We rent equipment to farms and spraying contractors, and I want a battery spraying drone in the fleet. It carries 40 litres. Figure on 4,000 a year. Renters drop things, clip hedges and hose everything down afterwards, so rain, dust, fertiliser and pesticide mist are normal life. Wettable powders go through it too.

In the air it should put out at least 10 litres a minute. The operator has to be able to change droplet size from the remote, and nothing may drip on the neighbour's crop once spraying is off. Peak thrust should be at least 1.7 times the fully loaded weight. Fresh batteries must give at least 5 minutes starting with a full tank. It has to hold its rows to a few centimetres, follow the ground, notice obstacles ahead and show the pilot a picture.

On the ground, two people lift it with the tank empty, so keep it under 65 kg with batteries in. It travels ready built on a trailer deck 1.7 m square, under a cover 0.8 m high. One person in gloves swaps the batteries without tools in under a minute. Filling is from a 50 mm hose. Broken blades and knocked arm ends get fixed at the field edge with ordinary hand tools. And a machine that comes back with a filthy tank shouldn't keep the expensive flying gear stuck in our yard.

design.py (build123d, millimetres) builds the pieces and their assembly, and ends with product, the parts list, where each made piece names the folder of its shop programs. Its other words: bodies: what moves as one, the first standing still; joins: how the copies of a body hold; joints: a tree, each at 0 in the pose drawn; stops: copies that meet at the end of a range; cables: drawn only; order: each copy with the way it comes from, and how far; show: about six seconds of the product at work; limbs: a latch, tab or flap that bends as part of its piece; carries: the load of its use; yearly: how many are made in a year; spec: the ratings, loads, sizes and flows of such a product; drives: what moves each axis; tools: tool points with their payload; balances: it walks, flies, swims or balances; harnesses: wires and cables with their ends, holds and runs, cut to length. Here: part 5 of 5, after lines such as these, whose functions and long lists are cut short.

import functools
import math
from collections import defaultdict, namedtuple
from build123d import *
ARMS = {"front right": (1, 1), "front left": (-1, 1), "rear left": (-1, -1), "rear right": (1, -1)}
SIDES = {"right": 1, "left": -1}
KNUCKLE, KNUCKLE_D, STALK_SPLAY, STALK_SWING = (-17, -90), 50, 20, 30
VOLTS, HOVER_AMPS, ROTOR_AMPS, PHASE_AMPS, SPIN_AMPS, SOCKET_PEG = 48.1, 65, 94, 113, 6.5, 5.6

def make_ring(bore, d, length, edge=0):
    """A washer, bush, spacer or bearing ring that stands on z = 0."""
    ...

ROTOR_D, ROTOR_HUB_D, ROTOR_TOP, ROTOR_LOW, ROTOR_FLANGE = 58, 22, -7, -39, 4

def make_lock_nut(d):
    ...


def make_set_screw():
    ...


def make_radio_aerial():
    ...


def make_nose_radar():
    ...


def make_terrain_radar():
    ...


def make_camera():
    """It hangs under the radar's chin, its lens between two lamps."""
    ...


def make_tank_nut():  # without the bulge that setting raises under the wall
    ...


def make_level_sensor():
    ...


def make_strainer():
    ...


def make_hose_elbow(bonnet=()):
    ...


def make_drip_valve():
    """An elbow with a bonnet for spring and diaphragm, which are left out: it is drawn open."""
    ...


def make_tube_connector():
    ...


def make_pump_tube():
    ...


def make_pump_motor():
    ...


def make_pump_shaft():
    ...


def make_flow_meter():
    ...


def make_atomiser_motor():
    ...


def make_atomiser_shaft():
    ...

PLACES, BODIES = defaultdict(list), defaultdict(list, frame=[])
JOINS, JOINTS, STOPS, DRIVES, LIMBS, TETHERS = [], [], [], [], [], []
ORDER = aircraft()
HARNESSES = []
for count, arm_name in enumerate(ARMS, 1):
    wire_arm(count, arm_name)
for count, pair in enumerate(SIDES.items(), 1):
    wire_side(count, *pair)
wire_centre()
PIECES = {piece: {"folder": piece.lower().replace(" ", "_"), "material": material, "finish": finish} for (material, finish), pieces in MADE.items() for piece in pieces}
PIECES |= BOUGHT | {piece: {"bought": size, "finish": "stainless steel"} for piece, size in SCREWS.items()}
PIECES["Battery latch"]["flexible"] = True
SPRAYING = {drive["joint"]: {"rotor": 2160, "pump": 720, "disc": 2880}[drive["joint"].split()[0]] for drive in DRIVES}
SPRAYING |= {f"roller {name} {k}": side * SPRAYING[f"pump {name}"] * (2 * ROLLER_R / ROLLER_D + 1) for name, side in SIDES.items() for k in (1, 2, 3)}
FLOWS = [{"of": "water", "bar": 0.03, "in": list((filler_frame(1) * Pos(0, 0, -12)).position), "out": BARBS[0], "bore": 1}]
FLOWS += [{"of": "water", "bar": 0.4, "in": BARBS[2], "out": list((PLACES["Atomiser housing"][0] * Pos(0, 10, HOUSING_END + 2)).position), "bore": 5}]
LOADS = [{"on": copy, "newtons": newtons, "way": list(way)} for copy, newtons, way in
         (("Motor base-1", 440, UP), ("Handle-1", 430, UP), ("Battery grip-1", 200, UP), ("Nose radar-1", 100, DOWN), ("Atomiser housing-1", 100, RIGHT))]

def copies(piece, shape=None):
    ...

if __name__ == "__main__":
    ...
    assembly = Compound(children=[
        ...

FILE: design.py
        *copies("Radio aerial", make_radio_aerial()),  # Radio aerial
        *copies("Nose radar", make_nose_radar()),  # Nose radar
        *copies("Terrain radar", make_terrain_radar()),  # Terrain radar
        *copies("Camera", make_camera()),  # Camera
        *copies("Tank nut", make_tank_nut()),  # Tank nut
        *copies("Level sensor", make_level_sensor()),  # Level sensor
        *copies("Strainer", make_strainer()),  # Strainer
        *copies("Hose elbow", make_hose_elbow()),  # Hose elbow
        *copies("Drip valve", make_drip_valve()),  # Drip valve
        *copies("Tube connector", make_tube_connector()),  # Tube connector
        *copies("Pump tube", make_pump_tube()),  # Pump tube
        *copies("Pump motor", make_pump_motor()),  # Pump motor
        *copies("Pump shaft", make_pump_shaft()),  # Pump shaft
        *copies("Roller pin", make_ring(0, 6, ROTOR_TOP - ROTOR_LOW, 0.4)),  # Roller pin
        *copies("Set screw", make_set_screw()),  # Set screw
        *copies("Needle bearing", make_ring(6.04, 10, 9, 0.3)),  # Needle bearing
        *copies("Flow meter", make_flow_meter()),  # Flow meter
        *copies("Atomiser motor", make_atomiser_motor()),  # Atomiser motor
        *copies("Atomiser shaft", make_atomiser_shaft()),  # Atomiser shaft
        *copies("Lock nut M4", make_lock_nut(4)),  # Lock nut M4
        *copies("Lock nut M5", make_lock_nut(5)),  # Lock nut M5
        *copies("Lock nut M6", make_lock_nut(6)),  # Lock nut M6
        *copies("Lock nut M8", make_lock_nut(8)),  # Lock nut M8
        *copies("Button screw M3x10"),  # Button screw M3x10
        *copies("Button screw M3x5"),  # Button screw M3x5
        *copies("Button screw M3x6"),  # Button screw M3x6
        *copies("Button screw M3x8"),  # Button screw M3x8
        *copies("Button screw M4x10"),  # Button screw M4x10
        *copies("Button screw M4x12"),  # Button screw M4x12
        *copies("Button screw M4x16"),  # Button screw M4x16
        *copies("Button screw M4x20"),  # Button screw M4x20
        *copies("Button screw M4x25"),  # Button screw M4x25
        *copies("Button screw M4x6"),  # Button screw M4x6
        *copies("Button screw M4x8"),  # Button screw M4x8
        *copies("Button screw M5x10"),  # Button screw M5x10
        *copies("Button screw M5x12"),  # Button screw M5x12
        *copies("Button screw M5x6"),  # Button screw M5x6
        *copies("Button screw M5x60"),  # Button screw M5x60
        *copies("Button screw M5x8"),  # Button screw M5x8
        *copies("Button screw M6x8"),  # Button screw M6x8
        *copies("Button screw M6x10"),  # Button screw M6x10
        *copies("Button screw M6x12"),  # Button screw M6x12
        *copies("Button screw M6x16"),  # Button screw M6x16
        *copies("Button screw M6x65"),  # Button screw M6x65
        *copies("Button screw M8x45"),  # Button screw M8x45
        *copies("Cap screw M4x12"),  # Cap screw M4x12
        *copies("Cap screw M5x10"),  # Cap screw M5x10
        *copies("Cap screw M5x70"),  # Cap screw M5x70
        *copies("Cap screw M5x100"),  # Cap screw M5x100
        *copies("Cap screw M6x16"),  # Cap screw M6x16
        *copies("Cap screw M6x20"),  # Cap screw M6x20
        *copies("Cap screw M8x100"),  # Cap screw M8x100
        *copies("Pan screw M2x6"),  # Pan screw M2x6
        *copies("Tapping screw 2.2x9.5"),  # Tapping screw 2.2x9.5
        *copies("Tapping screw 2.9x9.5"),  # Tapping screw 2.9x9.5
        *copies("Tapping screw 3.5x13"),  # Tapping screw 3.5x13
        *copies("Tapping screw 4.2x19"),  # Tapping screw 4.2x19
    ])

product = {
    "name": "Agricultural spraying quadcopter, 40 litres",
    "yearly": 4000,
    "pieces": PIECES,
    "bodies": BODIES,
    "joins": JOINS,
    "joints": JOINTS,
    "stops": STOPS,
    "limbs": LIMBS,
    "drives": DRIVES,
    "tools": [{"on": "Tank-1", "at": [0, 35, 270], "payload_kg": 40}],
    "balances": True,
    "harnesses": HARNESSES,
    "cables": TETHERS,
    "order": ORDER,
    "carries": [{"on": ["Tank-1"], "newtons": 400}],
    "show": [{"move": {f"blade {arm} {letter}": turn for arm in ARMS for letter, turn in (("a", 80), ("b", -80))} | {f"stalk rear {name}": STALK_SPLAY for name in SIDES}, "seconds": 1},
             {"move": {joint["name"]: 0 for joint in JOINTS if joint["name"].startswith(("blade", "stalk"))}, "seconds": 1},
             {"move": {f"rotor {arm}": 360 for arm in ARMS}, "seconds": 1.5},
             {"move": SPRAYING, "seconds": 3, "steady": True}],
    "spec": {"size": [None, None, 685], "grams": 48000, "volts": VOLTS, "watts": 12500, "flows": FLOWS, "loads": LOADS},
}
